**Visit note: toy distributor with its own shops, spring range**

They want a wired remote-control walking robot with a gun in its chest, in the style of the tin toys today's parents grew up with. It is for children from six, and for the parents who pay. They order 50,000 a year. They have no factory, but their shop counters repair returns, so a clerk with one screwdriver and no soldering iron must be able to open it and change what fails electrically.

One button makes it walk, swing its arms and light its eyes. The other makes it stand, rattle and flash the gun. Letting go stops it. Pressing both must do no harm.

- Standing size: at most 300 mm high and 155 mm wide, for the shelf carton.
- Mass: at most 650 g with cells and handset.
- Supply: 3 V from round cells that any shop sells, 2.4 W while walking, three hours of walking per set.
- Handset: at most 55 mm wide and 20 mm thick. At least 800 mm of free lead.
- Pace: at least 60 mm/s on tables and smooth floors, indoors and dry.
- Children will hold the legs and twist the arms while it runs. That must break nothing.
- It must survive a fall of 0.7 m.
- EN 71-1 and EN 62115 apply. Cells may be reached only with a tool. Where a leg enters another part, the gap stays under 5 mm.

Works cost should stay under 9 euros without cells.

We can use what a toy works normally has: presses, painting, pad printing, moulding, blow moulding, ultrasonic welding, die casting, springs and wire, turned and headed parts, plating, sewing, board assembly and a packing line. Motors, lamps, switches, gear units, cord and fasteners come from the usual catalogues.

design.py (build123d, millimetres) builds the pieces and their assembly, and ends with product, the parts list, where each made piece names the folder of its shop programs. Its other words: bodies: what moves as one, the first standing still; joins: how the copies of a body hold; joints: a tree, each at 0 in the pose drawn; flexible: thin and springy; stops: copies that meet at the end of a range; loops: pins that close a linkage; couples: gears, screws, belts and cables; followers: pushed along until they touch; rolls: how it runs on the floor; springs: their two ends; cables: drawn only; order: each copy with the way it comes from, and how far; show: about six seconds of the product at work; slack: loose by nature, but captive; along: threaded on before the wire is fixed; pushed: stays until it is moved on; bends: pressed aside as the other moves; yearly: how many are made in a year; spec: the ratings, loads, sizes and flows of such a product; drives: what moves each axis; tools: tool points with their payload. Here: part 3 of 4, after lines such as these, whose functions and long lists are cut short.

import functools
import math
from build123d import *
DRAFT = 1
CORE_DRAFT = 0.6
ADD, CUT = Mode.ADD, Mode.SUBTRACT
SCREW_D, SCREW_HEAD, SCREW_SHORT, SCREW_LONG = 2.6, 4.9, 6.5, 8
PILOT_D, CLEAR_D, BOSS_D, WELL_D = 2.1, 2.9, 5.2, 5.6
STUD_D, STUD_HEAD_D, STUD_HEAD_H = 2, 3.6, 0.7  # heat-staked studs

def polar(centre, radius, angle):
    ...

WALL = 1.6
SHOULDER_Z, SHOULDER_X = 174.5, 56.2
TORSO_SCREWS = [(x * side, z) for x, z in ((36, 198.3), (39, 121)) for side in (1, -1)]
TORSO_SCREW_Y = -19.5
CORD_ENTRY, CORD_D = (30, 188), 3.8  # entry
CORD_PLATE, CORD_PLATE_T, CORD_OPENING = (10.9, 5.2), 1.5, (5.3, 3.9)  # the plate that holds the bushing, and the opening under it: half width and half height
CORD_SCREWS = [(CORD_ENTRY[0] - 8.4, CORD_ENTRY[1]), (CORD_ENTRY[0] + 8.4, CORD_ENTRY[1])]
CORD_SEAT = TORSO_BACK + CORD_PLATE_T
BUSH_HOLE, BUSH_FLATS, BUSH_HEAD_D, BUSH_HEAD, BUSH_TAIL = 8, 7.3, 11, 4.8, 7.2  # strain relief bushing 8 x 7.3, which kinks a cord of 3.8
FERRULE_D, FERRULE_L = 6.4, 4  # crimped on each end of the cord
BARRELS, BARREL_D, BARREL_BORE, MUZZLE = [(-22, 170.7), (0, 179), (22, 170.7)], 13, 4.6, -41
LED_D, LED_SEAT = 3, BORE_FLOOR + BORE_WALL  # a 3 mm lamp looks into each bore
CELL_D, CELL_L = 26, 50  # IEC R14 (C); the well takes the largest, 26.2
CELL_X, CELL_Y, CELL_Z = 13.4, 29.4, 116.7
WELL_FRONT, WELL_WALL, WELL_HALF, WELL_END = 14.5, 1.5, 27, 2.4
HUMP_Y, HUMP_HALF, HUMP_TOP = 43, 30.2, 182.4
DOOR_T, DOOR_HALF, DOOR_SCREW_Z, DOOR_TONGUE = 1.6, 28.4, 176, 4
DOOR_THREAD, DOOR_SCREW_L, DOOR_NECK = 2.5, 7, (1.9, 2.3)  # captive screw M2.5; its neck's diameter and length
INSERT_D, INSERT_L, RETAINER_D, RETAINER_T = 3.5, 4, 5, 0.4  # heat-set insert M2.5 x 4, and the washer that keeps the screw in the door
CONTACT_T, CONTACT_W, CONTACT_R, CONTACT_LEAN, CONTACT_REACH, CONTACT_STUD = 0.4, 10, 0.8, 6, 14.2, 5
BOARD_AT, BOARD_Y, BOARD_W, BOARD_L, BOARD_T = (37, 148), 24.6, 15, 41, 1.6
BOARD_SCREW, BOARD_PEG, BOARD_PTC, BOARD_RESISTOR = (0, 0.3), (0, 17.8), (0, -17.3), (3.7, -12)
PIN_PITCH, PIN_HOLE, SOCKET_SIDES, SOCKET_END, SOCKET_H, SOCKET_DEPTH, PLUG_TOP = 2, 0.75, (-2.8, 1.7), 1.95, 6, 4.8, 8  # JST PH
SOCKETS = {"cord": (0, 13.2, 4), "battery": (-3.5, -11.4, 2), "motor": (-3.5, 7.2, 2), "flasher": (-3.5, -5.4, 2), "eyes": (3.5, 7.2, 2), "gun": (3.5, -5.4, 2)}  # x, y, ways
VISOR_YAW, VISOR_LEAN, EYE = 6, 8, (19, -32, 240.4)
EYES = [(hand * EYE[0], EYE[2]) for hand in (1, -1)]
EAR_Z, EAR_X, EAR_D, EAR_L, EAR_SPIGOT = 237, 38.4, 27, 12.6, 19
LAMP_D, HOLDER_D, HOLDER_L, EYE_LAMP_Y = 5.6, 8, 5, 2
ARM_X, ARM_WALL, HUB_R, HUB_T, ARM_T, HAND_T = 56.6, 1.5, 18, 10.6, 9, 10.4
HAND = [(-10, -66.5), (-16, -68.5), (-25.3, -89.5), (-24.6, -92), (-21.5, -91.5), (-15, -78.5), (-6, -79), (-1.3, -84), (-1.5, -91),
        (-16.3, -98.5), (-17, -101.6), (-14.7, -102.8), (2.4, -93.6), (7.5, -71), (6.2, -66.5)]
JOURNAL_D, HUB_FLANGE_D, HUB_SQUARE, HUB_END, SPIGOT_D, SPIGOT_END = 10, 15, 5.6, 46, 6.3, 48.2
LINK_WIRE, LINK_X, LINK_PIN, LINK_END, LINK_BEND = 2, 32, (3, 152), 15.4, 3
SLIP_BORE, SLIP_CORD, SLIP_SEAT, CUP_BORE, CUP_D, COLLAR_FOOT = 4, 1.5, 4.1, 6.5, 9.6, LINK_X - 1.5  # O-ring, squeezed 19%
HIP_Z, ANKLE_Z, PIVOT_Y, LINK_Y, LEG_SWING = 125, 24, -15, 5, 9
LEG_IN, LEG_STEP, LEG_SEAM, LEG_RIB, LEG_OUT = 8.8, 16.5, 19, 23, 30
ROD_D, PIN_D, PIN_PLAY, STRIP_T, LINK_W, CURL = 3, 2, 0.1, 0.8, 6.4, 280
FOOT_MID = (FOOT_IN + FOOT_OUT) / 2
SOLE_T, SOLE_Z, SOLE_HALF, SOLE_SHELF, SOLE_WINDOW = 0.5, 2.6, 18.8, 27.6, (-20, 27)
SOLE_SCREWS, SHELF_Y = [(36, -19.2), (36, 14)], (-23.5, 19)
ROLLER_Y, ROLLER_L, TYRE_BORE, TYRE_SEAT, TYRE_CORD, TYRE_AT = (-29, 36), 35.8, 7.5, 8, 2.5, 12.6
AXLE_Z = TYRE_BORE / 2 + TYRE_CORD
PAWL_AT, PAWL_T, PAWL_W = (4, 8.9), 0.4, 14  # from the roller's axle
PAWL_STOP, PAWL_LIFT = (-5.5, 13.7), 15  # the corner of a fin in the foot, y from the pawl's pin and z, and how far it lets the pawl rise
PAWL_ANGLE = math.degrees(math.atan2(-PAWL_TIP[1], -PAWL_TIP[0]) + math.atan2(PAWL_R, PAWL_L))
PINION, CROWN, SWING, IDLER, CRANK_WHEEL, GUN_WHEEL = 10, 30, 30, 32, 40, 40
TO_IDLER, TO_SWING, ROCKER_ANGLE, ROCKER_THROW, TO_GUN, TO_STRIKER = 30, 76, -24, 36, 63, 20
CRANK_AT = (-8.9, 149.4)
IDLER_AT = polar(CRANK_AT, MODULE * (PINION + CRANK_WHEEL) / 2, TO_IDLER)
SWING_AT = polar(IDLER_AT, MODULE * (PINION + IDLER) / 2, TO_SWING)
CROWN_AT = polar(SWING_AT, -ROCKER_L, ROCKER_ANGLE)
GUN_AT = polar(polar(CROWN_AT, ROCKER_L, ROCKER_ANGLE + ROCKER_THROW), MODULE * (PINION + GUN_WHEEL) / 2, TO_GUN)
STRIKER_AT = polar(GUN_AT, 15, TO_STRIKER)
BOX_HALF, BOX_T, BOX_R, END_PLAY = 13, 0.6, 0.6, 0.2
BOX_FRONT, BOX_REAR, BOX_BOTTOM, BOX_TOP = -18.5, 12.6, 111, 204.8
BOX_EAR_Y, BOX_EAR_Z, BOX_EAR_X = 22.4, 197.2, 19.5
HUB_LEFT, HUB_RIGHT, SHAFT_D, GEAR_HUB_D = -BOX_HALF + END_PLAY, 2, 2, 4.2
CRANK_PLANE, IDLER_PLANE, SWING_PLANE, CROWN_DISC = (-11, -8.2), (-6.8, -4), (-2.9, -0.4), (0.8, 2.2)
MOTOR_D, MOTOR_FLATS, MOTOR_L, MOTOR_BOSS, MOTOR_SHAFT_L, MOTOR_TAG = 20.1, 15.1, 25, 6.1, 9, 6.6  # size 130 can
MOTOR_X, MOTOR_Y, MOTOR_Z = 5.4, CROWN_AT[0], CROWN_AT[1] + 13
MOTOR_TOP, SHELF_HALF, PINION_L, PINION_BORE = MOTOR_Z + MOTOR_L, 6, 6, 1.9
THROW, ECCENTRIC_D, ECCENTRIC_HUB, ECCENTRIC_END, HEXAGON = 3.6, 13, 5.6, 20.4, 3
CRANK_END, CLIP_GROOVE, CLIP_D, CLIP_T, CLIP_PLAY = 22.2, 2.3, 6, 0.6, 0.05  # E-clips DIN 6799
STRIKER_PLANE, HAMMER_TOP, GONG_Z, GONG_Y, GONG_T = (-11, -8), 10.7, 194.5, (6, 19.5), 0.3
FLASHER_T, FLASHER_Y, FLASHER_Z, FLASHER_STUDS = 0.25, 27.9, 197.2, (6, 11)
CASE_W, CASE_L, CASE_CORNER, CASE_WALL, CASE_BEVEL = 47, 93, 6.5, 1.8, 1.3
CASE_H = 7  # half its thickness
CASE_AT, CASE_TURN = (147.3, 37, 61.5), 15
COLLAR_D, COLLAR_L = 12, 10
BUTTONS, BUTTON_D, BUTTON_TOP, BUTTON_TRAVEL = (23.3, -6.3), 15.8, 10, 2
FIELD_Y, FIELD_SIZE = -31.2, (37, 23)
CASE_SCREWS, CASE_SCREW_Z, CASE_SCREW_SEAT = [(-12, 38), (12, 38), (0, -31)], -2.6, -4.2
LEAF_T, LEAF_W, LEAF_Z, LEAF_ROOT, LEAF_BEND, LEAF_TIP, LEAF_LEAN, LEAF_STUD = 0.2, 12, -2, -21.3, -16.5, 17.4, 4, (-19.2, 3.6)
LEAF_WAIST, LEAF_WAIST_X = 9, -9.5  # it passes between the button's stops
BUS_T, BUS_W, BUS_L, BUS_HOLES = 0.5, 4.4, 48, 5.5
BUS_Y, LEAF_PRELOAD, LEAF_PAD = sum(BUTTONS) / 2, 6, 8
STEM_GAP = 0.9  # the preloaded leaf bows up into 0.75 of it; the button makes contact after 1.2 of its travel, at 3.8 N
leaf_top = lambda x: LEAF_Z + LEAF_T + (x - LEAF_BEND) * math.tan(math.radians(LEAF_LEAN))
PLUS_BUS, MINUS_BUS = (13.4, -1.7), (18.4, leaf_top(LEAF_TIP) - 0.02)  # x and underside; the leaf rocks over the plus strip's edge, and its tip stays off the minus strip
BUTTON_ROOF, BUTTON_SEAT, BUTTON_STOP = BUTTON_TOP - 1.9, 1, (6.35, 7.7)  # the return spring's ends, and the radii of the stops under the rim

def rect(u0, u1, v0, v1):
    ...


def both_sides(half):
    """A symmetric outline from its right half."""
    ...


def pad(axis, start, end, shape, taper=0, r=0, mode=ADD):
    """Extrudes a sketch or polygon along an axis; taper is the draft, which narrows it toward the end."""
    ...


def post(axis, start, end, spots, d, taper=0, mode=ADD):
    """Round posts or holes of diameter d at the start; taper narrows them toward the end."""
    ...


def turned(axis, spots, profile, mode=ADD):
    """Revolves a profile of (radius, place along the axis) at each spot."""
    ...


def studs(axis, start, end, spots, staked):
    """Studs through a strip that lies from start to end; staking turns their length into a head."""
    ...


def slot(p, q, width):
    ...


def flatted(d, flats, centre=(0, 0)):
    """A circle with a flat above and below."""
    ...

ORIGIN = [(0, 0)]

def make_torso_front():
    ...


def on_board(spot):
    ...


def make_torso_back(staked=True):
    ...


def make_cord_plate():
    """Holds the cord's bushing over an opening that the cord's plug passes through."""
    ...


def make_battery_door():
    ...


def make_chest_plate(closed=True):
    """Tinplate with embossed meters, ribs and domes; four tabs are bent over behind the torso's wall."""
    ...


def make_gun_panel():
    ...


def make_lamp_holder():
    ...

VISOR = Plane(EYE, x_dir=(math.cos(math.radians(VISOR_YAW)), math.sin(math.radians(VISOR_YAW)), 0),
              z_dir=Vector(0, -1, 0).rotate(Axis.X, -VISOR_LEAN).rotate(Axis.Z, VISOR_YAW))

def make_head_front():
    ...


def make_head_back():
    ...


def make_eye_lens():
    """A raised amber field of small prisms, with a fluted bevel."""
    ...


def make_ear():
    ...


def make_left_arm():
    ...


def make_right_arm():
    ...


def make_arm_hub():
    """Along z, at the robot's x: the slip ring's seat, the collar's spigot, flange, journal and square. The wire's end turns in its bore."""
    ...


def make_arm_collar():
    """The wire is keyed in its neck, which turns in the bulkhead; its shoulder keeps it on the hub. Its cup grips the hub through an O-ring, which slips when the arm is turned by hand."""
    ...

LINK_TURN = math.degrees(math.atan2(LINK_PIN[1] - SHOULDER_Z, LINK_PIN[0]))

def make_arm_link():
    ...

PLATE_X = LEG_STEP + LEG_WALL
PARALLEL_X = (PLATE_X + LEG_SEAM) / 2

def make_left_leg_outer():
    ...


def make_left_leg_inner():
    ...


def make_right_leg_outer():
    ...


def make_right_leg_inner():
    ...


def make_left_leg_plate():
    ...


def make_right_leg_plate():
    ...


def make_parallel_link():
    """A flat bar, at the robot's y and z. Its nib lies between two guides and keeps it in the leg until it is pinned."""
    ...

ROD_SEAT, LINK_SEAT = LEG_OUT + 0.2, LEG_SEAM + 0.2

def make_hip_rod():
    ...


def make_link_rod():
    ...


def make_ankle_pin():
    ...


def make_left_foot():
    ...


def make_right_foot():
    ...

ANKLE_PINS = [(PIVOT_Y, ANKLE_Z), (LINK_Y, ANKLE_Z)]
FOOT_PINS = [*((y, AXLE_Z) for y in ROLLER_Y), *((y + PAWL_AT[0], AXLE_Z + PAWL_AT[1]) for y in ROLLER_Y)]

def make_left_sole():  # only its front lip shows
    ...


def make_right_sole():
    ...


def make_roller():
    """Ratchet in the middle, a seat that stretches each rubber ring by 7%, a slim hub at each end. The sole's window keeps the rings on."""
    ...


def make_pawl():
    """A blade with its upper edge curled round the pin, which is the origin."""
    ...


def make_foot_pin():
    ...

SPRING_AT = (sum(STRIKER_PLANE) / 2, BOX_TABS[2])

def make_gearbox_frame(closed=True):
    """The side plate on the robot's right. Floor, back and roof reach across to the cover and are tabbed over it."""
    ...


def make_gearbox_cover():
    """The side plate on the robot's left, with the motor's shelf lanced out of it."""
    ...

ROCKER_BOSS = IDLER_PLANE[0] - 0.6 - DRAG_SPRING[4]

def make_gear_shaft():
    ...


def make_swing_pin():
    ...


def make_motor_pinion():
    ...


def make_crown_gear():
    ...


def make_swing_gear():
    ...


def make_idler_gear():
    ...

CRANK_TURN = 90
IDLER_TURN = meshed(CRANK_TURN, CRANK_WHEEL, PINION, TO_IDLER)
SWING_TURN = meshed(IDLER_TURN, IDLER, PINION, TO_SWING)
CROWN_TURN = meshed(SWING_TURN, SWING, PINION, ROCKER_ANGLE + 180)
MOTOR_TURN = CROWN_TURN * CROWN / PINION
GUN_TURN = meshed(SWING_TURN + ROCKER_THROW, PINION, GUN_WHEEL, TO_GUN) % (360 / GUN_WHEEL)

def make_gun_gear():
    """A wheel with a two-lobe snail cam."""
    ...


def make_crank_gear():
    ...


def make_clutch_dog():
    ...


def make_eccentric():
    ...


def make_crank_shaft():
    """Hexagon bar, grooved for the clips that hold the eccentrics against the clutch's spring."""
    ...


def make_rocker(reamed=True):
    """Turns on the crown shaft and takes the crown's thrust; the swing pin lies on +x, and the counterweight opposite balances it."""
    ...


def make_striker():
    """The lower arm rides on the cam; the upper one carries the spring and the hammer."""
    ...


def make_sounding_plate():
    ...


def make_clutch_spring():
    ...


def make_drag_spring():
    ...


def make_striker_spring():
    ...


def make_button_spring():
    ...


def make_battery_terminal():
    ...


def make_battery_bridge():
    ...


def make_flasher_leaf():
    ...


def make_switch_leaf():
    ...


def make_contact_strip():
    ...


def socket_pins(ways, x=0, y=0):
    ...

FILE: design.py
def make_junction_board():
    """Every lead plugs in here. It also carries the motor's fuse and the gun lamps' resistor."""
    with BuildPart() as board:
        pad("z", 0, BOARD_T, rect(-BOARD_W / 2, BOARD_W / 2, -BOARD_L / 2, BOARD_L / 2), r=1)
        post("z", 0, BOARD_T, [BOARD_SCREW], CLEAR_D, mode=CUT)
        post("z", 0, BOARD_T, [BOARD_PEG], STUD_D + 0.2, mode=CUT)
        post("z", 0, BOARD_T, [pin for x, y, ways in SOCKETS.values() for pin in socket_pins(ways, x, y)], PIN_HOLE, mode=CUT)
    return board.part


# ======== Handset
def octagon(width, length, corner, y=0):
    return both_sides([(width / 2 - corner, y - length / 2), (width / 2, y - length / 2 + corner), (width / 2, y + length / 2 - corner), (width / 2 - corner, y + length / 2)])


COLLAR_END, CASE_FLOOR = CASE_L / 2 + COLLAR_L, CASE_H - CASE_WALL
FERRULE_Y = CASE_L / 2 + 0.3


@functools.cache
def handset_skin(side):
    """The front (1) or back (-1) half, solid."""
    with BuildPart() as skin:
        pad("z", 0, side * CASE_H, octagon(CASE_W, CASE_L, CASE_CORNER), 2, 2.5)
        chamfer(skin.faces().sort_by(Axis.Z)[-1 if side > 0 else 0].edges(), CASE_BEVEL)
        pad("z", 0, side * 1.2, both_sides([(12, CASE_L / 2 - 1), (COLLAR_D / 2 - 1, CASE_L / 2 + 5)]), 3)  # gussets
        turned("y", ORIGIN, [(0, CASE_L / 2 - 2), (COLLAR_D / 2 - 0.2, CASE_L / 2 - 2), (COLLAR_D / 2, COLLAR_END - 0.3, 0.6), (0, COLLAR_END)])
        split(bisect_by=Plane.XY, keep=Keep.TOP if side > 0 else Keep.BOTTOM)
        if side > 0:
            pad("z", CASE_H, CASE_H - 0.6, octagon(*FIELD_SIZE, 4, FIELD_Y), 20, 1.5, CUT)
            post("z", CASE_H, CASE_H + 0.5, [(0, y) for y in BUTTONS], BUTTON_D + 4.4, 35)
    return skin.part


def handset_room(side):
    pad("z", 0, side * CASE_FLOOR, octagon(CASE_W - 2 * CASE_WALL, CASE_L - 2 * CASE_WALL, CASE_CORNER - 1), 2, 1, CUT)
    turned("y", ORIGIN, [(0, CASE_L / 2 - 3), (CORD_D / 2 + 0.05, CASE_L / 2 - 3), (CORD_D / 2 + 0.05, FERRULE_Y - 0.1), (FERRULE_D / 2 + 0.1, FERRULE_Y), (FERRULE_D / 2 + 0.1, FERRULE_Y + FERRULE_L),
                         (CORD_D / 2 + 0.05, FERRULE_Y + FERRULE_L + 0.1), (CORD_D / 2 + 0.05, COLLAR_END + 1), (0, COLLAR_END + 1)], CUT)


@functools.cache
def make_handset_front():
    with BuildPart() as front:
        add(handset_skin(1))
        handset_room(1)
        post("z", CASE_FLOOR, CASE_H + 0.5, [(0, y) for y in BUTTONS], BUTTON_D + 0.4, mode=CUT)
        post("z", CASE_SCREW_Z, CASE_FLOOR, CASE_SCREWS, BOSS_D, -DRAFT)
        post("z", CASE_SCREW_Z, CASE_FLOOR - 0.3, CASE_SCREWS, PILOT_D, CORE_DRAFT, CUT)
    return front.part


def handset_wells(mode=CUT):
    post("z", CASE_SCREW_SEAT, -CASE_H, CASE_SCREWS, WELL_D, -DRAFT, mode)


@functools.cache
def make_handset_back(staked=True):
    (stud_x, stud_y), stop, gap = LEAF_STUD, CASE_FLOOR - 1 - BUTTON_TRAVEL, LEAF_WAIST / 2 + 0.5
    with BuildPart() as back:
        add(handset_skin(-1))
        handset_room(-1)
        post("z", CASE_SCREW_Z + 1, -CASE_FLOOR, CASE_SCREWS, WELL_D + 2.4, -DRAFT)
        post("z", CASE_SCREW_Z, CASE_SCREW_Z + 1, CASE_SCREWS, BOSS_D + 0.25, mode=CUT)
        handset_wells()
        post("z", CASE_SCREW_SEAT, CASE_SCREW_Z, CASE_SCREWS, CLEAR_D, mode=CUT)
        for y in BUTTONS:
            with BuildPart():  # the button's stops, which also centre its spring
                inner, outer = BUTTON_STOP
                turned("z", [(0, y)], [(inner - 0.07, -CASE_FLOOR), (outer + 0.07, -CASE_FLOOR), (outer, stop), (inner, stop)])
                pad("z", stop, -CASE_FLOOR, rect(-outer - 1, outer + 1, y - gap, y + gap), CORE_DRAFT, mode=CUT)
            for x in (-2, 2):
                for way in (1, -1):
                    pad("z", -CASE_FLOOR, BUTTON_SEAT, rect(x - 0.55, x + 0.55, y + way * (gap - 0.1), y + way * (inner + 0.4)), CORE_DRAFT)
            seats = [(stud_x, y + stud_y), (stud_x, y - stud_y)]
            for _, seat in seats:
                pad("z", -CASE_FLOOR, LEAF_Z, rect(CASE_WALL / 2 - CASE_W / 2, LEAF_BEND - 0.6, seat - 1.3, seat + 1.3), DRAFT)
            pad("z", -CASE_FLOOR, LEAF_Z, rect(LEAF_BEND - 1.3, LEAF_BEND, y - LEAF_W / 2, y + LEAF_W / 2), DRAFT)
            studs("z", LEAF_Z, LEAF_Z + LEAF_T, seats, staked)
        for x, z in (PLUS_BUS, MINUS_BUS):
            seats = [(x, BUS_Y + BUS_HOLES), (x, BUS_Y - BUS_HOLES)]
            post("z", z, -CASE_FLOOR, seats, 3.4, -DRAFT)
            studs("z", z, z + BUS_T, seats, staked)
    return back.part


def make_button():
    r, under = BUTTON_D / 2, CASE_FLOOR - 1
    with BuildPart() as button:
        turned("z", ORIGIN, [(0, BUTTON_TOP), (r - 0.1, BUTTON_TOP - 0.3, 1.2), (r, CASE_FLOOR), (r + 1.3, CASE_FLOOR), (r + 1.35, under), (r - 1.4, under), (r - 1.5, BUTTON_ROOF),
                             (1.2, BUTTON_ROOF), (1, leaf_top(0) + STEM_GAP, 0.6), (0, leaf_top(0) + STEM_GAP)])
    return button.part


# ======== Bought parts
def make_motor():
    """Its front lies on z = 0, the shaft points down, the flats face x."""
    with BuildPart() as motor:
        for start, end, less in ((0, MOTOR_L - 5, 0), (MOTOR_L - 5, MOTOR_L, 1)):
            with BuildSketch(Plane.XY.offset(start)):
                Circle((MOTOR_D - less) / 2)
                Rectangle(MOTOR_FLATS - less, MOTOR_D, mode=Mode.INTERSECT)
            extrude(amount=end - start)
        post("z", -1.6, MOTOR_L + 1.5, ORIGIN, MOTOR_BOSS)
        post("z", -1.6, MOTOR_L, ORIGIN, SHAFT_D + 0.04, mode=CUT)
        for y in (MOTOR_TAG, -MOTOR_TAG):
            pad("z", MOTOR_L, MOTOR_L + 3, rect(-1, 1, y - 0.2, y + 0.2))
    return motor.part


def make_motor_shaft():
    with BuildPart() as shaft:
        post("z", -MOTOR_SHAFT_L, MOTOR_L - 0.1, ORIGIN, SHAFT_D)
        chamfer(shaft.edges().group_by(Axis.Z)[0], 0.2)
    return shaft.part


def make_lamp():
    with BuildPart() as lamp:
        turned("z", ORIGIN, [(0, -5), (LAMP_D / 2, -5), (LAMP_D / 2, 1), (2.4, 1), (2.4, 5, 2.3), (0, 5)])
        post("z", -5, -7, [(1.3, 0), (-1.3, 0)], 0.5)
    return lamp.part


def make_gun_lamp():
    with BuildPart() as lamp:
        turned("z", ORIGIN, [(0, 0), (1.9, 0), (1.9, 1), (LED_D / 2, 1), (LED_D / 2, 5.2, 1.45), (0, 5.2)])
        post("z", 0, -4, [(1.27, 0), (-1.27, 0)], 0.5)
    return lamp.part


def socket_outline(ways, inset=0):
    half = (ways - 1) * PIN_PITCH / 2 + SOCKET_END - inset
    return rect(-half, half, SOCKET_SIDES[0] + inset, SOCKET_SIDES[1] - inset)


def make_socket(ways):
    """It stands on z = 0. The slit in its long side takes the plug's key."""
    with BuildPart() as socket:
        pad("z", 0, SOCKET_H, socket_outline(ways))
        pad("z", SOCKET_H, SOCKET_H - SOCKET_DEPTH, socket_outline(ways, 0.5), mode=CUT)
        pad("z", SOCKET_H, SOCKET_H - SOCKET_DEPTH, rect(-0.6, 0.6, 0, SOCKET_SIDES[1]), mode=CUT)
        post("z", -3.4, SOCKET_H - 1, socket_pins(ways), 0.6)
    return socket.part


def make_plug(ways):
    """Drawn in its socket's place."""
    with BuildPart() as plug:
        pad("z", SOCKET_H - SOCKET_DEPTH, SOCKET_H, socket_outline(ways, 0.5))
        pad("z", SOCKET_H - SOCKET_DEPTH, SOCKET_H, rect(-0.5, 0.5, 0, SOCKET_SIDES[1]))
        pad("z", SOCKET_H, PLUG_TOP, socket_outline(ways, 0.05))
        post("z", 0, SOCKET_H, socket_pins(ways), 0.6, mode=CUT)
        post("z", PLUG_TOP, PLUG_TOP - 1.5, socket_pins(ways), 1.2, mode=CUT)
    return plug.part


TAG_T, TAG_EYE = 0.3, 8.75  # solder tag M2.5


def make_solder_tag():
    with BuildPart() as tag:
        post("z", 0, TAG_T, ORIGIN, 4.8)
        pad("z", 0, TAG_T, slot((0, 0), (TAG_EYE, 0), 2.5))
        post("z", 0, TAG_T, ORIGIN, 2.7, mode=CUT)
        post("z", 0, TAG_T, [(TAG_EYE, 0)], 1.2, mode=CUT)
    return tag.part


def make_cell():
    with BuildPart() as cell:
        turned("z", ORIGIN, [(0, 0), (CELL_D / 2, 0, 0.8), (CELL_D / 2, CELL_L - 1.5, 0.8), (3.3, CELL_L - 1.5), (3.3, CELL_L, 0.3), (0, CELL_L)])
    return cell.part


def disc_part(d, thick, pitch, leads):
    """A disc on two leads, which end on z = 0."""
    with BuildPart() as part:
        post("y", 0.25 - thick, 0.25, [(0, leads + d / 2 - 1)], d)
        pad("y", -0.25, 0.25, both_sides([(pitch / 2 - 0.5, leads - 0.5), (pitch / 2 - 0.5, 0), (pitch / 2, 0), (pitch / 2, leads)]))
    return part.part


def make_capacitor():
    return disc_part(4.5, 2.2, 2 * MOTOR_TAG + 1.4, 3.5)


def make_fuse():
    return disc_part(7.4, 2.6, 5.5, 6)


def make_cable_bush():
    with BuildPart() as bush:
        r, barb = BUSH_HOLE / 2, -CORD_PLATE_T - 0.1
        turned("z", ORIGIN, [(0, 0), (r - 0.1, 0), (r - 0.1, barb), (r + 0.5, barb), (r - 0.9, -BUSH_TAIL), (0, -BUSH_TAIL)])
        pad("z", 0, -BUSH_TAIL, flatted(BUSH_HEAD_D, BUSH_FLATS - 0.2), mode=Mode.INTERSECT)
        pad("z", 0, BUSH_HEAD, flatted(BUSH_HEAD_D, BUSH_FLATS + 2.4))
        fillet(bush.faces().sort_by(Axis.Z)[-1].edges(), 0.8)
        post("z", -BUSH_TAIL, BUSH_HEAD, ORIGIN, CORD_D, mode=CUT)
    return bush.part


def make_cable_ferrule():
    with BuildPart() as ferrule:
        turned("z", ORIGIN, rect(CORD_D / 2, FERRULE_D / 2, 0, FERRULE_L))
    return ferrule.part


def o_ring(bore, cord):
    with BuildPart() as rubber:
        Torus((bore + cord) / 2, cord / 2)
    return rubber.part


def make_tyre():
    return o_ring(TYRE_BORE, TYRE_CORD)


def make_slip_ring():
    return o_ring(SLIP_BORE, SLIP_CORD)


def make_push_nut():
    with BuildPart() as nut:
        turned("z", ORIGIN, [(4.85, 0), (4.85, 0.25), (3.3, 0.25), (ROD_D / 2 - 0.04, 1.3), (ROD_D / 2 - 0.04, 0.95), (3.2, 0)])
        for u, v in ((3.1, 0.3), (0.3, 3.1)):
            pad("z", 0, 1.3, rect(-u, u, -v, v), mode=CUT)
    return nut.part


def make_crank_clip():
    with BuildPart() as clip:
        turned("z", ORIGIN, rect(CLIP_GROOVE / 2, CLIP_D / 2, 0, CLIP_T))
        pad("z", 0, CLIP_T, rect(0, CLIP_D, -0.97, 0.97), mode=CUT)
    return clip.part


def pan_screw(shank):
    with BuildPart() as screw:
        turned("z", ORIGIN, [*shank, (SCREW_HEAD / 2, 0), (SCREW_HEAD / 2, 1.25), (1.65, 2.15), (0, 2.15)])
        for w, h in ((1.3, 0.3), (0.3, 1.3)):
            pad("z", 2.15, 1, rect(-w, w, -h, h), mode=CUT)
    return screw.part


def tapping_screw(length):
    return pan_screw([(0, -length), (0.25, -length), (SCREW_D / 2, 2.1 - length), (SCREW_D / 2, 0)])


def make_door_screw():
    r, (neck_d, neck_l) = DOOR_THREAD / 2, DOOR_NECK
    return pan_screw([(0, -DOOR_SCREW_L), (r - 0.3, -DOOR_SCREW_L), (r, 0.3 - DOOR_SCREW_L), (r, -neck_l), (neck_d / 2, -neck_l), (neck_d / 2, 0)])


def make_retaining_washer():
    with BuildPart() as washer:
        turned("z", ORIGIN, rect(DOOR_NECK[0] / 2 + 0.05, RETAINER_D / 2, 0, RETAINER_T))
    return washer.part


def make_door_insert():
    with BuildPart() as insert:
        turned("z", ORIGIN, rect(DOOR_THREAD / 2, INSERT_D / 2, -INSERT_L, 0))
    return insert.part


def make_long_screw():
    return tapping_screw(SCREW_LONG)


def make_short_screw():
    return tapping_screw(SCREW_SHORT)


# ======== Places
HANDS = {"left": 1, "right": -1}

X, Y, Z = [1, 0, 0], [0, 1, 0], [0, 0, 1]
CASE = Plane(CASE_AT, x_dir=Vector(X).rotate(Axis.Y, CASE_TURN), z_dir=(0, -1, 0))
BOARD = Plane((BOARD_AT[0], BOARD_Y, BOARD_AT[1]), x_dir=X, z_dir=(0, -1, 0))
CORD_SOCKET, *LEAD_SOCKETS = (BOARD.location * Pos(x, y, BOARD_T) for x, y, _ in SOCKETS.values())


def on_x(at, turn=0, x=0, hand=1):
    """A piece's z along the robot's x (or -x), turned about it."""
    return Plane((x, *at), x_dir=(0, *polar((0, 0), 1, turn)), z_dir=(hand, 0, 0)).location


def on_y(at, y, way, x_dir=X):
    return Plane((at[0], y, at[1]), x_dir=x_dir, z_dir=(0, way, 0)).location


def in_case(x, y, z):
    return list(CASE.from_local_coords((x, y, z)))


def turned_round(place):
    """The place of the same piece on the other side of the face."""
    plane = Plane(place)
    flip = lambda v: (-v.X, v.Y, v.Z)
    return Plane(flip(plane.origin), x_dir=-Vector(flip(plane.x_dir)), z_dir=flip(plane.z_dir)).location


def pawl_place(hand, y):
    return Plane((hand * FOOT_MID, y + PAWL_AT[0], AXLE_Z + PAWL_AT[1]), x_dir=(-1, 0, 0), z_dir=(0, *polar((0, 0), 1, PAWL_ANGLE - 90))).location


ROLLERS = [(f"{side} {end}", hand, y) for side, hand in HANDS.items() for end, y in zip(("front", "rear"), ROLLER_Y)]

if __name__ == "__main__":
    long_screw, short_screw, lamp, holder, lens, ear = make_long_screw(), make_short_screw(), make_lamp(), make_lamp_holder(), make_eye_lens(), make_ear()
    hub, link, parallel, ankle_pin, gun_lamp = make_arm_hub(), make_arm_link(), make_parallel_link(), make_ankle_pin(), make_gun_lamp()
    roller, tyre, pawl, pin, shaft, eccentric = make_roller(), make_tyre(), make_pawl(), make_foot_pin(), make_gear_shaft(), make_eccentric()
    cell, terminal, button, leaf, strip = make_cell(), make_battery_terminal(), make_button(), make_switch_leaf(), make_contact_strip()
    collar, slip_ring, clip, push_nut = make_arm_collar(), make_slip_ring(), make_crank_clip(), make_push_nut()
    socket, plug, ferrule, button_spring = make_socket(2), make_plug(2), make_cable_ferrule(), make_button_spring()
    here, case, motor = Location(), CASE.location, Pos(MOTOR_X, MOTOR_Y, MOTOR_Z)
    assembly = Compound(children=[
        here * make_torso_back(),  # Torso back-1
        here * make_torso_front(),  # Torso front-1
        here * make_battery_door(),  # Battery door-1
        here * make_chest_plate(),  # Chest plate-1
        here * make_gun_panel(),  # Gun panel-1
        here * make_head_front(),  # Head front-1
        here * make_head_back(),  # Head back-1
        *[place * lens for place in (VISOR.location, turned_round(VISOR.location))],  # Eye lens
        *[on_x((0, EAR_Z), 0, hand * EAR_X, hand) * ear for hand in (1, -1)],  # Ear
        *[on_y(at, EYE_LAMP_Y, 1) * holder for at in EYES],  # Lamp holder
        *[on_y(at, EYE_LAMP_Y - 0.2, -1) * lamp for at in EYES],  # Lamp
        *[on_y(at, LED_SEAT + 1, -1, Z) * gun_lamp for at in BARRELS],  # Gun lamp
        Pos(ARM_X, 0, SHOULDER_Z) * make_left_arm(),  # Left arm-1
        Pos(-ARM_X, 0, SHOULDER_Z) * make_right_arm(),  # Right arm-1
        *[on_x((0, SHOULDER_Z), -90, 0, hand) * hub for hand in (1, -1)],  # Arm hub
        *[on_x((0, SHOULDER_Z), -90, hand * (SPIGOT_END - SLIP_CORD / 2 - 0.1), hand) * slip_ring for hand in (1, -1)],  # Slip ring
        *[on_x((0, SHOULDER_Z), LINK_TURN, 0, hand) * collar for hand in (1, -1)],  # Arm collar
        *[on_x((0, SHOULDER_Z), LINK_TURN, 0, hand) * link for hand in (1, -1)],  # Arm link
        here * make_left_leg_outer(),  # Left leg outer-1
        here * make_left_leg_inner(),  # Left leg inner-1
        here * make_right_leg_outer(),  # Right leg outer-1
        here * make_right_leg_inner(),  # Right leg inner-1
        on_x((0, 0), 0, PLATE_X) * make_left_leg_plate(),  # Left leg plate-1
        on_x((0, 0), 0, -PLATE_X - STRIP_T) * make_right_leg_plate(),  # Right leg plate-1
        *[on_x((0, 0), 0, hand * PARALLEL_X - STRIP_T / 2) * parallel for hand in (1, -1)],  # Parallel link
        on_x((PIVOT_Y, HIP_Z)) * make_hip_rod(),  # Hip rod-1
        on_x((LINK_Y, HIP_Z)) * make_link_rod(),  # Link rod-1
        *[on_x((y, HIP_Z), 0, x) * push_nut for y, x in ((PIVOT_Y, ROD_SEAT), (LINK_Y, LINK_SEAT))],  # Push nut
        here * make_left_foot(),  # Left foot-1
        here * make_right_foot(),  # Right foot-1
        here * make_left_sole(),  # Left sole-1
        here * make_right_sole(),  # Right sole-1
        *[on_x(at, 0, hand * FOOT_MID, -hand) * pin for hand in (1, -1) for at in FOOT_PINS],  # Foot pin
        *[on_x(at, 0, hand * FOOT_MID, -hand) * ankle_pin for hand in (1, -1) for at in ANKLE_PINS],  # Ankle pin
        *[on_x((y, AXLE_Z), 0, hand * FOOT_MID) * roller for _, hand, y in ROLLERS],  # Roller
        *[on_x((y, AXLE_Z), 0, hand * FOOT_MID + dx) * tyre for _, hand, y in ROLLERS for dx in (TYRE_AT, -TYRE_AT)],  # Tyre
        *[pawl_place(hand, y) * pawl for _, hand, y in ROLLERS],  # Pawl
        here * make_gearbox_frame(),  # Gearbox frame-1
        here * make_gearbox_cover(),  # Gearbox cover-1
        motor * make_motor(),  # Motor-1
        motor * make_motor_shaft(),  # Motor shaft-1
        motor * Pos(0, 0, 0.4 - MOTOR_SHAFT_L) * Rot(0, 0, MOTOR_TURN) * make_motor_pinion(),  # Motor pinion-1
        motor * Pos(0, 0, MOTOR_L + 1.5) * Rot(0, 0, 90) * make_capacitor(),  # Capacitor-1
        on_x(CROWN_AT, CROWN_TURN) * make_crown_gear(),  # Crown gear-1
        on_x(CROWN_AT, ROCKER_ANGLE) * make_rocker(),  # Rocker-1
        on_x(SWING_AT, SWING_TURN) * make_swing_gear(),  # Swing gear-1
        on_x(SWING_AT) * make_swing_pin(),  # Swing pin-1
        on_x(SWING_AT, 0, ROCKER_BOSS) * make_drag_spring(),  # Drag spring-1
        on_x(IDLER_AT, IDLER_TURN) * make_idler_gear(),  # Idler gear-1
        on_x(GUN_AT, GUN_TURN) * make_gun_gear(),  # Gun gear-1
        on_x(STRIKER_AT) * make_striker(),  # Striker-1
        *[on_x(at) * shaft for at in (CROWN_AT, IDLER_AT, GUN_AT, STRIKER_AT)],  # Gear shaft
        Pos(*SPRING_AT, STRIKER_AT[1] + HAMMER_TOP) * make_striker_spring(),  # Striker spring-1
        Pos(0, sum(GONG_Y) / 2, GONG_Z) * make_sounding_plate(),  # Sounding plate-1
        on_x(CRANK_AT, CRANK_TURN) * make_crank_shaft(),  # Crank shaft-1
        on_x(CRANK_AT, CRANK_TURN) * make_crank_gear(),  # Crank gear-1
        on_x(CRANK_AT, CRANK_TURN) * make_clutch_dog(),  # Clutch dog-1
        on_x(CRANK_AT, 0, CRANK_PLANE[1] + 1.3) * make_clutch_spring(),  # Clutch spring-1
        *[on_x(CRANK_AT, hand * CRANK_TURN, 0, hand) * eccentric for hand in (1, -1)],  # Eccentric
        *[on_x(CRANK_AT, -90, hand * ECCENTRIC_END, hand) * clip for hand in (1, -1)],  # Crank clip
        on_y((0, FLASHER_Z), FLASHER_Y + FLASHER_T, -1) * make_flasher_leaf(),  # Flasher leaf-1
        *[on_y((hand * CELL_X, CELL_Z + CELL_L), WELL_FRONT - CONTACT_T, 1, (-1, 0, 0)) * terminal for hand in (1, -1)],  # Battery terminal
        on_y((0, CELL_Z), WELL_FRONT - CONTACT_T, 1) * make_battery_bridge(),  # Battery bridge-1
        Pos(CELL_X, CELL_Y, CELL_Z) * cell,  # Cell-1
        Pos(-CELL_X, CELL_Y, CELL_Z + CELL_L) * Rot(180, 0, 0) * cell,  # Cell-2
        Pos(CELL_X + 2, WELL_FRONT - CONTACT_T - 0.25, CELL_Z + CELL_L - 12.6) * Rot(0, 90, 0) * make_fuse(),  # Fuse-1
        here * make_cord_plate(),  # Cord plate-1
        on_y(CORD_ENTRY, CORD_SEAT, 1) * make_cable_bush(),  # Cable bush-1
        BOARD.location * make_junction_board(),  # Junction board-1
        CORD_SOCKET * make_socket(4),  # Cord socket-1
        CORD_SOCKET * make_plug(4),  # Cord plug-1
        *[place * socket for place in LEAD_SOCKETS],  # Lead socket
        *[place * plug for place in LEAD_SOCKETS],  # Lead plug
        on_y((BOX_EAR_X, BOX_EAR_Z), BOX_EAR_Y - BOX_T, -1, (0, 0, -1)) * make_solder_tag(),  # Solder tag-1
        case * make_handset_back(),  # Handset back-1
        case * make_handset_front(),  # Handset front-1
        *[case * Pos(0, y, 0) * button for y in BUTTONS],  # Button
        *[case * Pos(0, y, BUTTON_SEAT) * button_spring for y in BUTTONS],  # Button spring
        *[case * Pos(0, y, LEAF_Z) * leaf for y in BUTTONS],  # Switch leaf
        *[case * Pos(x, BUS_Y, z) * strip for x, z in (PLUS_BUS, MINUS_BUS)],  # Contact strip
        case * Pos(0, FERRULE_Y, 0) * Rot(-90, 0, 0) * ferrule,  # Cable ferrule-1
        on_y(CORD_ENTRY, CORD_SEAT - BUSH_TAIL, -1) * ferrule,  # Cable ferrule-2
        *[on_y(at, TORSO_SCREW_Y + WALL, 1) * long_screw for at in TORSO_SCREWS],  # Long screw
        *[case * Pos(*at, CASE_SCREW_SEAT) * Rot(180, 0, 0) * long_screw for at in CASE_SCREWS],  # Long screw
        on_y((0, DOOR_SCREW_Z), HUMP_Y + DOOR_T, 1) * make_door_screw(),  # Door screw-1
        on_y((0, DOOR_SCREW_Z), HUMP_Y + 0.1, 1) * make_retaining_washer(),  # Retaining washer-1
        on_y((0, DOOR_SCREW_Z), HUMP_Y, 1) * make_door_insert(),  # Door insert-1
        *[Pos(hand * x, y, SOLE_SHELF - SOLE_T) * Rot(180, 0, 0) * short_screw for hand in (1, -1) for x, y in SOLE_SCREWS],  # Short screw
        *[on_y((hand * BOX_EAR_X, BOX_EAR_Z), BOX_EAR_Y - BOX_T - tag, -1) * short_screw for hand, tag in ((1, TAG_T), (-1, 0))],  # Short screw
        BOARD.location * Pos(*BOARD_SCREW, BOARD_T) * short_screw,  # Short screw-7
        *[on_y(at, CORD_SEAT, 1) * short_screw for at in CORD_SCREWS],  # Short screw
    ])


# ======== Product
def made(folder, material, finish, **more):
    return {"folder": folder, "material": material, "finish": finish, **more}


def copies(name, *numbers):
    return [f"{name}-{n}" for n in numbers]


def hinge(name, on, moves, at, x=0, **more):
    return {"name": name, "type": "hinge", "on": on, "moves": moves, "at": [x, *at], "axis": X, **more}


def put(names, way=None, travel=30, **more):
    step = {"put": [names] if isinstance(names, str) else names, **more}
    return {**step, "from": list(way), "travel": travel} if way else step


def minus(way):
    return [-v for v in way]


def cable(d, finish, points, first=None, last=None, on=lambda k: "body"):
    """A cable through points, running on smoothly at each."""
    ways = [(Vector(points[min(k + 1, len(points) - 1)]) - Vector(p)).normalized() if k == 0 else (Vector(p) - Vector(points[k - 1])).normalized() if k == len(points) - 1
            else ((Vector(points[k + 1]) - Vector(p)).normalized() + (Vector(p) - Vector(points[k - 1])).normalized()).normalized() for k, p in enumerate(points)]
    ways[0], ways[-1] = first or ways[0], last or ways[-1]
    return {"d": d, "finish": finish, "through": [[on(k), list(p), list(way)] for k, (p, way) in enumerate(zip(points, ways))]}


def leg_steps(side):
    """One leg with its foot, built aside."""
    hand, name, n = HANDS[side], side.capitalize(), 1 + (side == "right")
    out, pins = [hand, 0, 0], copies("Foot pin", *range(4 * n - 3, 4 * n + 1))
    rollers = [{"group": f"roller {k}", "steps": [put(f"Roller-{k}"), put(f"Tyre-{2 * k - 1}", X, 10), put(f"Tyre-{2 * k}", minus(X), 10)]} for k in (2 * n - 1, 2 * n)]
    sole = [put(f"{name} sole-1"), *(put(f"@{r['group']}", Z) for r in rollers), put(pins[:2], out, 45), put(copies("Pawl", 2 * n - 1, 2 * n), Z), put(pins[2:], out, 45)]
    leg = [put(f"{name} leg inner-1"), put(f"{name} leg plate-1", out, 12), put(f"Parallel link-{n}", out, 10), put(f"{name} leg outer-1", out, 15),
           put(f"{name} foot-1", minus(Z), 35), put(f"@{side} sole", minus(Z), 35), put(copies("Ankle pin", 2 * n - 1, 2 * n), out, 45, aside={f"{name} foot-1": [0, 0, 26]}),
           put(copies("Short screw", 2 * n - 1, 2 * n), minus(Z), 35)]
    return [*rollers, {"group": f"{side} sole", "steps": sole}, {"group": f"{side} leg", "steps": leg}]


def arm_steps(side):
    hand, n = HANDS[side], 1 + (side == "right")
    out, inward = [hand, 0, 0], [-hand, 0, 0]
    return [{"group": f"{side} arm crank", "steps": [put(f"Arm collar-{n}"), put(f"Arm link-{n}", inward, 27)]},
            {"group": f"{side} arm", "steps": [put(f"Arm hub-{n}"), put(f"{side.capitalize()} arm-1", out, 12), put(f"Slip ring-{n}", inward, 5), put(f"@{side} arm crank", inward, 12)]},
            put(f"@{side} arm", turn={"at": [0, *LINK_PIN], "axis": X, "angle": 30}, path=[[hand * 7.2, 0, 0], [0, -45, 0]])]


GREY, PALE, RED, BLUE, ORANGE = "#8f8e85 plastic", "#bdbdb4 plastic", "#b80d24 plastic", "#1462a8 plastic", "#c8401a plastic"
ABS, ACETAL, STRIP, HEADED, BOLT_STEEL, BRONZE = "ABS", "acetal (POM)", "galvanised steel DX51D", "cold-heading steel C10C", "bolt steel 23MnB4", "phosphor bronze"
MOTOR = "small brushed DC motor 130, 3 V, 14700 rpm, 6.4 mN m stalled"
WIRE_D, ALONG_CASE = 1, list(CASE.y_dir)
JACKET_PAST = 6  # the jacket stands this far past each ferrule
JACKET_END, JACKET_INSIDE = FERRULE_Y - JACKET_PAST, CORD_SEAT - BUSH_TAIL - FERRULE_L - JACKET_PAST
CORD = [in_case(0, JACKET_END, 0), in_case(0, COLLAR_END + 3, 0), (169, 37, 140), (177, 38, 160), (191, 40, 188), (204, 41, 212), (208, 41, 240), (203, 41, 277), (196, 41, 310), (187, 42, 333),
        (170, 42, 347), (150, 41, 359), (130, 40, 376), (108, 38, 392), (88, 37, 397), (67, 37, 395), (46, 37, 384), (26, 37, 363), (14, 37, 339), (8, 36, 312), (7, 35, 284), (11, 34, 261),
        (26, 33, 244), (49, 31, 236), (66, 29, 231), (89, 26, 233), (120, 21, 240), (150, 17, 246), (165, 19, 251), (175, 29, 259), (171, 40, 265), (157, 43, 264), (144, 43, 262), (116, 43, 254),
        (90, 42, 243), (70, 42, 231), (44, 45, 216), (33, 54.5, 203), (30.5, 51, 191.5), *((CORD_ENTRY[0], y, CORD_ENTRY[1]) for y in (CORD_SEAT + BUSH_HEAD + 3, CORD_SEAT + BUSH_HEAD, JACKET_INSIDE))]
TAG_Z = MOTOR_TOP + 1
FRONT_TAG, REAR_TAG = MOTOR_Y - MOTOR_TAG, MOTOR_Y + MOTOR_TAG
PLUGS = {name: (f"Lead socket-{n}", f"Lead plug-{n}") if n else ("Cord socket-1", "Cord plug-1") for n, name in enumerate(SOCKETS)}
WALK = -540 * CROWN * SWING * IDLER * CRANK_WHEEL / PINION ** 4  # the motor's degrees for three steps
BURST, THROW_OVER = 360 * CROWN * SWING * GUN_WHEEL / PINION ** 3, ROCKER_THROW * CROWN / PINION  # for a turn of the gun cam, and for the selector's swing


def core(dx, dz):
    """Where a core leaves the cable inside the torso."""
    return CORD_ENTRY[0] + dx, JACKET_INSIDE, CORD_ENTRY[1] + dz


def handset_wire(colour, dx, dz, points):
    return cable(WIRE_D, f"{colour} plastic", [in_case(*p) for p in [(dx, JACKET_END, dz), *points]], minus(ALONG_CASE), on=lambda k: "handset")


def wire(colour, points, first=None, last=None):
    return cable(WIRE_D, f"{colour} plastic", points, first, last)


def lead(colour, points, socket, pin, first=None):
    """A wire that ends in a pin of its plug on the junction board."""
    *spot, ways = SOCKETS[socket]
    (x, z), mouth = on_board(socket_pins(ways, *spot)[pin]), BOARD_Y - BOARD_T - PLUG_TOP
    return wire(colour, [*points, (x, mouth - 3.6, z + 3.8), (x, mouth + 0.2, z)], first, Y)


def eye_wires(colour, pin):
    """One pole of the eye lamps: from the right lamp to the left one, and on down the neck."""
    side, z = 2 * pin - 1, EYE[2]
    left, right = (x + side * 1.3 for x, _ in EYES)
    root, d = EYE_LAMP_Y + 6.5, side * 0.6
    return [wire(colour, [(right, root, z), (right, 12, z - 4.5), (right + 4, 12 + d, z - 11), (left - 4, 12 + d, z - 11), (left, 12, z - 4.5), (left, root, z)], Y, minus(Y)),
            lead(colour, [(left, root, z), (left, 13.5, z - 4), (left, 13, z - 12), (22 + d, 2, 216), (23.4 + d, 0, 204), (29.5 + d, 5, 190), (35.3 + d, 7.4, 171)], "eyes", pin, Y)]


def gun_wires(colour, pin):
    """One pole of the three gun lamps, and on to the plug with a loop that lets the chest stand 60 off."""
    side, root = 1 - 2 * pin, LED_SEAT + 5
    ends, d = [(x, root, z + side * 1.27) for x, z in BARRELS], -side * 0.6
    links = [wire(colour, [p, ((p[0] + q[0]) / 2, root + 2, (p[2] + q[2]) / 2), q]) for p, q in zip(ends, ends[1:])]
    loop = [(29, -20, 168 - d), (37 + d, -21 - 2 * d, 158), (40 + d, -21, 139), (41 + d, -14, 133), (41 + d, -9, 141), (41 + d, -7, 158), (41 + d, -1, 163), (41 + d, 4, 157)]
    return [*links, lead(colour, [ends[2], *loop], "gun", pin)]


product = {
    "name": "Wired remote-control walking robot with gun chest",
    "yearly": 50000,
    "pieces": {
        "Torso back": made("torso_back", ABS, GREY, set=True), "Torso front": made("torso_front", ABS, GREY), "Battery door": made("battery_door", ABS, GREY),
        "Chest plate": made("chest_plate", "steel DC01", "#3f8fb8 paint", set=True), "Gun panel": made("gun_panel", ABS, ORANGE),
        "Cord plate": made("cord_plate", STRIP, "zinc steel"),
        "Head front": made("head_front", ABS, GREY), "Head back": made("head_back", ABS, GREY),
        "Eye lens": made("eye_lens", "PS", "#b05a08 plastic"),
        "Ear": made("ear", ABS, GREY), "Lamp holder": made("lamp_holder", ABS, "black plastic"),
        "Left arm": made("left_arm", ABS, GREY), "Right arm": made("right_arm", ABS, GREY), "Arm hub": made("arm_hub", ABS, GREY),
        "Arm collar": made("arm_collar", ABS, GREY), "Arm link": made("arm_link", "mild steel S235", "zinc steel"),
        "Left leg outer": made("left_leg_outer", ABS, PALE), "Left leg inner": made("left_leg_inner", ABS, PALE),
        "Right leg outer": made("right_leg_outer", ABS, PALE), "Right leg inner": made("right_leg_inner", ABS, PALE),
        "Left leg plate": made("left_leg_plate", STRIP, "zinc steel"), "Right leg plate": made("right_leg_plate", STRIP, "zinc steel"), "Parallel link": made("parallel_link", STRIP, "zinc steel"),
        "Hip rod": made("hip_rod", BOLT_STEEL, "zinc steel"), "Link rod": made("link_rod", BOLT_STEEL, "zinc steel"), "Ankle pin": made("ankle_pin", BOLT_STEEL, "zinc steel"),
        "Left foot": made("left_foot", ABS, RED), "Right foot": made("right_foot", ABS, RED),
        "Left sole": made("left_sole", "steel DC01", "blackened steel"), "Right sole": made("right_sole", "steel DC01", "blackened steel"),
        "Foot pin": made("foot_pin", BOLT_STEEL, "zinc steel"), "Roller": made("roller", ACETAL, "black plastic"), "Pawl": made("pawl", STRIP, "zinc steel"),
        "Gearbox frame": made("gearbox_frame", STRIP, "zinc steel", set=True), "Gearbox cover": made("gearbox_cover", STRIP, "zinc steel"),
        "Motor pinion": made("motor_pinion", "brass C360", "brass"), "Crown gear": made("crown_gear", ACETAL, "white plastic"), "Rocker": made("rocker", "zinc", "zinc"),
        "Swing gear": made("swing_gear", ACETAL, "white plastic"), "Swing pin": made("swing_pin", HEADED, "steel"), "Idler gear": made("idler_gear", ACETAL, "white plastic"),
        "Gun gear": made("gun_gear", ACETAL, "white plastic"), "Striker": made("striker", "zinc", "zinc"), "Gear shaft": made("gear_shaft", HEADED, "steel"),
        "Sounding plate": made("sounding_plate", "spring steel", "blackened steel"), "Crank shaft": made("crank_shaft", "free-cutting steel 11SMnPb30", "steel"),
        "Crank gear": made("crank_gear", ACETAL, "white plastic"), "Clutch dog": made("clutch_dog", "PA6", "white plastic"), "Eccentric": made("eccentric", ACETAL, "white plastic"),
        "Clutch spring": made("clutch_spring", "spring steel", "steel"), "Drag spring": made("drag_spring", "spring steel", "steel"), "Striker spring": made("striker_spring", "spring steel", "steel"),
        "Flasher leaf": made("flasher_leaf", BRONZE, "bronze", flexible=True), "Battery terminal": made("battery_terminal", BRONZE, "nickel", flexible=True),
        "Battery bridge": made("battery_bridge", BRONZE, "nickel", flexible=True),
        "Handset back": made("handset_back", ABS, BLUE, set=True), "Handset front": made("handset_front", ABS, BLUE), "Button": made("button", ABS, "#9c0c1e plastic"),
        "Switch leaf": made("switch_leaf", BRONZE, "silver", flexible=True), "Contact strip": made("contact_strip", "brass C260", "silver"),
        "Button spring": made("button_spring", "spring steel", "steel"), "Junction board": made("junction_board", "FR4", "green plastic"),
        "Motor": {"bought": MOTOR, "material": "steel", "finish": "zinc steel", "grams": 18.2}, "Motor shaft": {"bought": MOTOR, "material": "steel", "finish": "steel", "grams": 0.8},
        "Lamp": {"bought": "wire-ended miniature lamp T1-3/4, 3 V 0.3 W", "material": "glass", "finish": "clear", "grams": 0.4},
        "Gun lamp": {"bought": "LED 3", "finish": "red plastic"},
        **{f"{name} {half}": {"bought": f"JST PH {kind}, {ways} ways, 2 A", "material": "PA6", "finish": "white plastic", "grams": 0.06 * ways}
           for name, ways in (("Cord", 4), ("Lead", 2)) for half, kind in (("socket", "board header"), ("plug", "crimp plug"))},
        "Solder tag": {"bought": "solder tag M2.5, straight", "material": "brass, tinned", "finish": "tinned", "grams": 0.08},
        "Cell": {"bought": "alkaline cell C (IEC LR14), 1.5 V", "material": "steel", "finish": "dark grey paint", "grams": 67},
        "Capacitor": {"bought": "ceramic disc capacitor 100 nF 50 V", "material": "ceramic", "finish": "#b07830 paint", "grams": 0.2},
        "Fuse": {"bought": "resettable PTC fuse, 1.1 A hold, 16 V", "material": "epoxy", "finish": "#c8a020 paint", "grams": 0.3},
        "Cable bush": {"bought": "strain relief bushing, hole 8 x 7.3, round cord 3.8", "material": "PA6", "finish": "black plastic", "grams": 0.5},
        "Cable ferrule": {"bought": "crimp stop ferrule for cord 3.8", "material": "aluminium", "finish": "aluminium", "grams": 0.25},
        "Push nut": {"bought": "push-on fixing washer for shaft 3", "material": "spring steel", "finish": "blackened steel", "grams": 0.1, "flexible": True},
        "Tyre": {"bought": "ORING 7.5x2.5"}, "Slip ring": {"bought": "ORING 4x1.5"}, "Crank clip": {"bought": "DIN6799 2.3"},
        "Door screw": {"bought": "captive pan head screw M2.5 x 7, waisted shank", "material": "steel", "finish": "zinc steel", "grams": 0.45,
                       "threads": [{"male": True, "d": DOOR_THREAD, "pitch": 0.45, "from": [0, 0, -DOOR_NECK[1]], "to": [0, 0, -DOOR_SCREW_L]}]},
        "Retaining washer": {"bought": "nylon retaining washer for M2.5 captive screws", "material": "PA6", "finish": "white plastic", "grams": 0.01, "flexible": True},
        "Door insert": {"bought": "INSERT M2.5x4"},
        "Long screw": {"bought": "TAPPING 2.6x8"}, "Short screw": {"bought": "TAPPING 2.6x6.5"},
    },
    "bodies": {
        "body": ["Torso back-1"],
        "motor rotor": ["Motor shaft-1", "Motor pinion-1"], "crown": ["Crown gear-1", "Gear shaft-1"], "rocker": ["Rocker-1", "Swing pin-1", "Drag spring-1"], "swing gear": ["Swing gear-1"],
        "idler": ["Idler gear-1", "Gear shaft-2"], "gun cam": ["Gun gear-1", "Gear shaft-3"], "striker": ["Striker-1", "Gear shaft-4"],
        # The crank gear slips on the clutch dog when the legs are forced; it is listed with the shaft
        "crank": ["Crank shaft-1", "Crank gear-1", "Clutch dog-1", "Clutch spring-1", "Eccentric-1", "Eccentric-2", *copies("Crank clip", 1, 2)],
        **{key: value for n, side in enumerate(HANDS, 1) for name in [side.capitalize()] for key, value in {
            f"{side} leg": [f"{name} leg outer-1", f"{name} leg inner-1", f"{name} leg plate-1"], f"{side} link": [f"Parallel link-{n}"],
            f"{side} foot": [f"{name} foot-1", f"{name} sole-1", *copies("Foot pin", *range(4 * n - 3, 4 * n + 1)), *copies("Ankle pin", 2 * n - 1, 2 * n), *copies("Short screw", 2 * n - 1, 2 * n)],
            f"{side} arm": [f"{name} arm-1", f"Arm hub-{n}", f"Slip ring-{n}"], f"{side} arm crank": [f"Arm collar-{n}", f"Arm link-{n}"]}.items()},
        **{f"{name} roller": [f"Roller-{n}", *copies("Tyre", 2 * n - 1, 2 * n)] for n, (name, _, _) in enumerate(ROLLERS, 1)},
        **{f"{name} pawl": [f"Pawl-{n}"] for n, (name, _, _) in enumerate(ROLLERS, 1)},
        "handset": ["Handset back-1", "Handset front-1", "Cable ferrule-1", *copies("Switch leaf", 1, 2), *copies("Contact strip", 1, 2), *copies("Button spring", 1, 2), *copies("Long screw", 5, 6, 7)],
        "walk button": ["Button-1"], "gun button": ["Button-2"],
    },
    "joins": [
        ["Chest plate-1", "Torso front-1", "stake"], ["Gearbox frame-1", "Gearbox cover-1", "stake"],  # tabs folded over
        ["Gun panel-1", "Torso front-1", "glue"], ["Head front-1", "Head back-1", "glue"],
        *[[f"Eye lens-{n}", "Head front-1", "glue"] for n in (1, 2)], *[[f"Ear-{n}", "Head back-1", "glue"] for n in (1, 2)],
        *[[f"Lamp holder-{n}", "Head back-1", "glue"] for n in (1, 2)], *[[f"Lamp-{n}", f"Lamp holder-{n}", "glue"] for n in (1, 2)], *[[f"Gun lamp-{n}", "Gun panel-1", "glue"] for n in (1, 2, 3)],
        *[join for n, name in enumerate(("Left", "Right"), 1) for join in (
            [f"{name} arm-1", f"Arm hub-{n}", "glue"], [f"Arm link-{n}", f"Arm collar-{n}", "glue"], [f"{name} leg outer-1", f"{name} leg inner-1", "glue"],
            [f"Eccentric-{n}", "Crank shaft-1", "press"], [f"Crank clip-{n}", "Crank shaft-1", "snap"], [f"Battery terminal-{n}", "Torso back-1", "stake"],
            [f"Switch leaf-{n}", "Handset back-1", "stake"], [f"Contact strip-{n}", "Handset back-1", "stake"])],
        *[[f"Tyre-{k}", f"Roller-{(k + 1) // 2}", "press"] for k in range(1, 9)], *[[f"Slip ring-{n}", f"Arm hub-{n}", "press"] for n in (1, 2)],  # stretched on
        ["Motor pinion-1", "Motor shaft-1", "press"], ["Swing pin-1", "Rocker-1", "press"], ["Clutch dog-1", "Crank shaft-1", "press"],
        ["Capacitor-1", "Motor-1", "solder"], ["Push nut-1", "Hip rod-1", "press"], ["Push nut-2", "Link rod-1", "press"], ["Door insert-1", "Torso back-1", "press"],
        *[join for socket, plug in PLUGS.values() for join in ([socket, "Junction board-1", "solder"], [plug, socket, "press"])],
        *[[f"{name}-1", f"Gear shaft-{n}", "press"] for n, name in enumerate(("Crown gear", "Idler gear", "Gun gear", "Striker"), 1)],
        ["Battery bridge-1", "Torso back-1", "stake"], ["Flasher leaf-1", "Torso back-1", "stake"], ["Fuse-1", "Battery terminal-1", "solder"], ["Cable bush-1", "Cord plate-1", "snap"],
    ],
    "joints": [
        hinge("crank", "body", "crank", CRANK_AT), hinge("idler", "body", "idler", IDLER_AT), hinge("crown", "body", "crown", CROWN_AT),
        {"name": "motor", "type": "hinge", "on": "body", "moves": "motor rotor", "at": [MOTOR_X, MOTOR_Y, MOTOR_Z], "axis": Z},
        # The swing gear's drag throws the selector over, and the tooth force holds it against either stop
        hinge("selector", "body", "rocker", CROWN_AT, -8, range=[0, ROCKER_THROW], holds_by="load"), hinge("swing gear", "rocker", "swing gear", SWING_AT, -4),
        hinge("gun cam", "body", "gun cam", GUN_AT), hinge("striker", "body", "striker", STRIKER_AT, range=[-11, 0]),
        # The arm's hub is the shoulder's journal, and the collar rides on it; the shoulder is listed on the collar, which the arm follows until it slips
        *[joint for n, (side, hand) in enumerate(HANDS.items(), 1) for joint in (
            hinge(f"{side} hip", "body", f"{side} leg", (PIVOT_Y, HIP_Z), hand * LEG_RIB, range=[-LEG_SWING, LEG_SWING]),
            hinge(f"{side} ankle", f"{side} leg", f"{side} foot", (PIVOT_Y, ANKLE_Z), hand * LEG_SEAM, range=[-LEG_SWING, LEG_SWING]),
            hinge(f"{side} link", "body", f"{side} link", (LINK_Y, HIP_Z), hand * PARALLEL_X, range=[-LEG_SWING, LEG_SWING]),
            hinge(f"{side} shoulder", "body", f"{side} arm crank", (0, SHOULDER_Z), hand * SHOULDER_X, range=[-12, 12]),
            hinge(f"{side} arm slip", f"{side} arm crank", f"{side} arm", (0, SHOULDER_Z), hand * SPIGOT_END, holds_by=[f"Slip ring-{n}", f"Arm collar-{n}"]))],
        *[joint for name, hand, y in ROLLERS for foot in [name.split()[0] + " foot"] for joint in (
            hinge(f"{name} roller", foot, f"{name} roller", (y, AXLE_Z), hand * FOOT_MID),
            hinge(f"{name} pawl", foot, f"{name} pawl", (y + PAWL_AT[0], AXLE_Z + PAWL_AT[1]), hand * FOOT_MID, range=[-PAWL_LIFT, 2]))],
        # The cable is limp and a child holds the handset
        {"name": "handset", "type": "ball", "on": "body", "moves": "handset", "at": in_case(0, COLLAR_END, 0), "axis": ALONG_CASE, "slack": True},
        *[{"name": name, "type": "slide", "on": "handset", "moves": name, "at": in_case(0, y, CASE_FLOOR), "axis": Y, "range": [0, BUTTON_TRAVEL]}
          for name, y in zip(("walk button", "gun button"), BUTTONS)],
    ],
    "stops": [*[{"joint": "selector", "at": at, "between": ["Rocker-1", "Gearbox frame-1"]} for at in (0, ROCKER_THROW)],
              {"joint": "striker", "at": 0, "between": ["Striker-1", "Sounding plate-1"]},
              *[{"joint": f"{name} pawl", "at": -PAWL_LIFT, "between": [f"Pawl-{n}", f"{name.split()[0].capitalize()} foot-1"]} for n, (name, _, _) in enumerate(ROLLERS, 1)],
              *[{"joint": name, "at": at, "between": [f"Button-{n}", half]} for n, name in enumerate(("walk button", "gun button"), 1)
                for at, half in ((0, "Handset front-1"), (BUTTON_TRAVEL, "Handset back-1"))]],
    "loops": [loop for side, hand in HANDS.items() for loop in (
        {"between": [f"{side} leg", "crank"], "type": "slot", "at": [hand * PLATE_X, CRANK_AT[0], CRANK_AT[1] + hand * THROW], "axis": X, "along": Z},
        {"between": [f"{side} link", f"{side} foot"], "at": [hand * PARALLEL_X, LINK_Y, ANKLE_Z], "axis": X},
        {"between": [f"{side} leg", f"{side} arm crank"], "type": "slot", "at": [hand * PLATE_X, *LINK_PIN], "axis": X, "along": Z})],
    "couples": [{"follows": "crown", "drive": "motor", "ratio": PINION / CROWN, "between": ["Crown gear-1", "Motor pinion-1"]},
                {"follows": "crank", "drive": "idler", "ratio": -PINION / CRANK_WHEEL, "between": ["Crank gear-1", "Idler gear-1"]}],

    # The swing gear rolls round the crown's pinion, and turns the idler or the gun's wheel, whichever the selector has taken it to
    "followers": [{"joint": "swing gear", "between": ["Swing gear-1", "Crown gear-1"], "pushed": True},
                  {"joint": "idler", "between": ["Idler gear-1", "Swing gear-1"], "pushed": True},
                  {"joint": "gun cam", "between": ["Gun gear-1", "Swing gear-1"], "pushed": True},
                  {"joint": "striker", "between": ["Striker-1", "Gun gear-1"], "toward": 1},
                  *[{"joint": f"{name} pawl", "between": [f"Pawl-{n}", f"Roller-{n}"], "toward": 1} for n, (name, _, _) in enumerate(ROLLERS, 1)]],
    "bends": [["Flasher leaf-1", "Striker-1"], ["Switch leaf-1", "Button-1"], ["Switch leaf-2", "Button-2"]],
    "springs": [{"copy": "Striker spring-1", "from": ["striker", [*SPRING_AT, STRIKER_AT[1] + HAMMER_TOP]], "to": ["body", [*SPRING_AT, BOX_TOP - BOX_T]]},
                *[{"copy": f"Button spring-{n}", "from": ["handset", in_case(0, y, BUTTON_SEAT)], "to": [name, in_case(0, y, BUTTON_ROOF)]}
                  for n, (name, y) in enumerate(zip(("walk button", "gun button"), BUTTONS), 1)]],
    "rolls": {"along": minus(Y), "wheels": [[f"{name} roller", f"Tyre-{2 * n - 1}"] for n, (name, _, _) in enumerate(ROLLERS, 1)]},
    # One motor drives both: forward it walks through 115:1 (the clutch slips at 0.12 N m), backward the rocker takes the swing gear to the gun's wheel, 36:1.
    "drives": [{"joint": "motor", "by": ["Motor-1", "Motor shaft-1"], "rated": 0.0014, "peak": 0.002, "speed": 57600, "brake": False}],
    "tools": [{"on": f"{side.capitalize()} arm-1", "at": [hand * (ARM_X + HAND_T / 2), HAND[10][0], SHOULDER_Z + HAND[10][1]], "payload_kg": 0} for side, hand in HANDS.items()],  # rigid claws
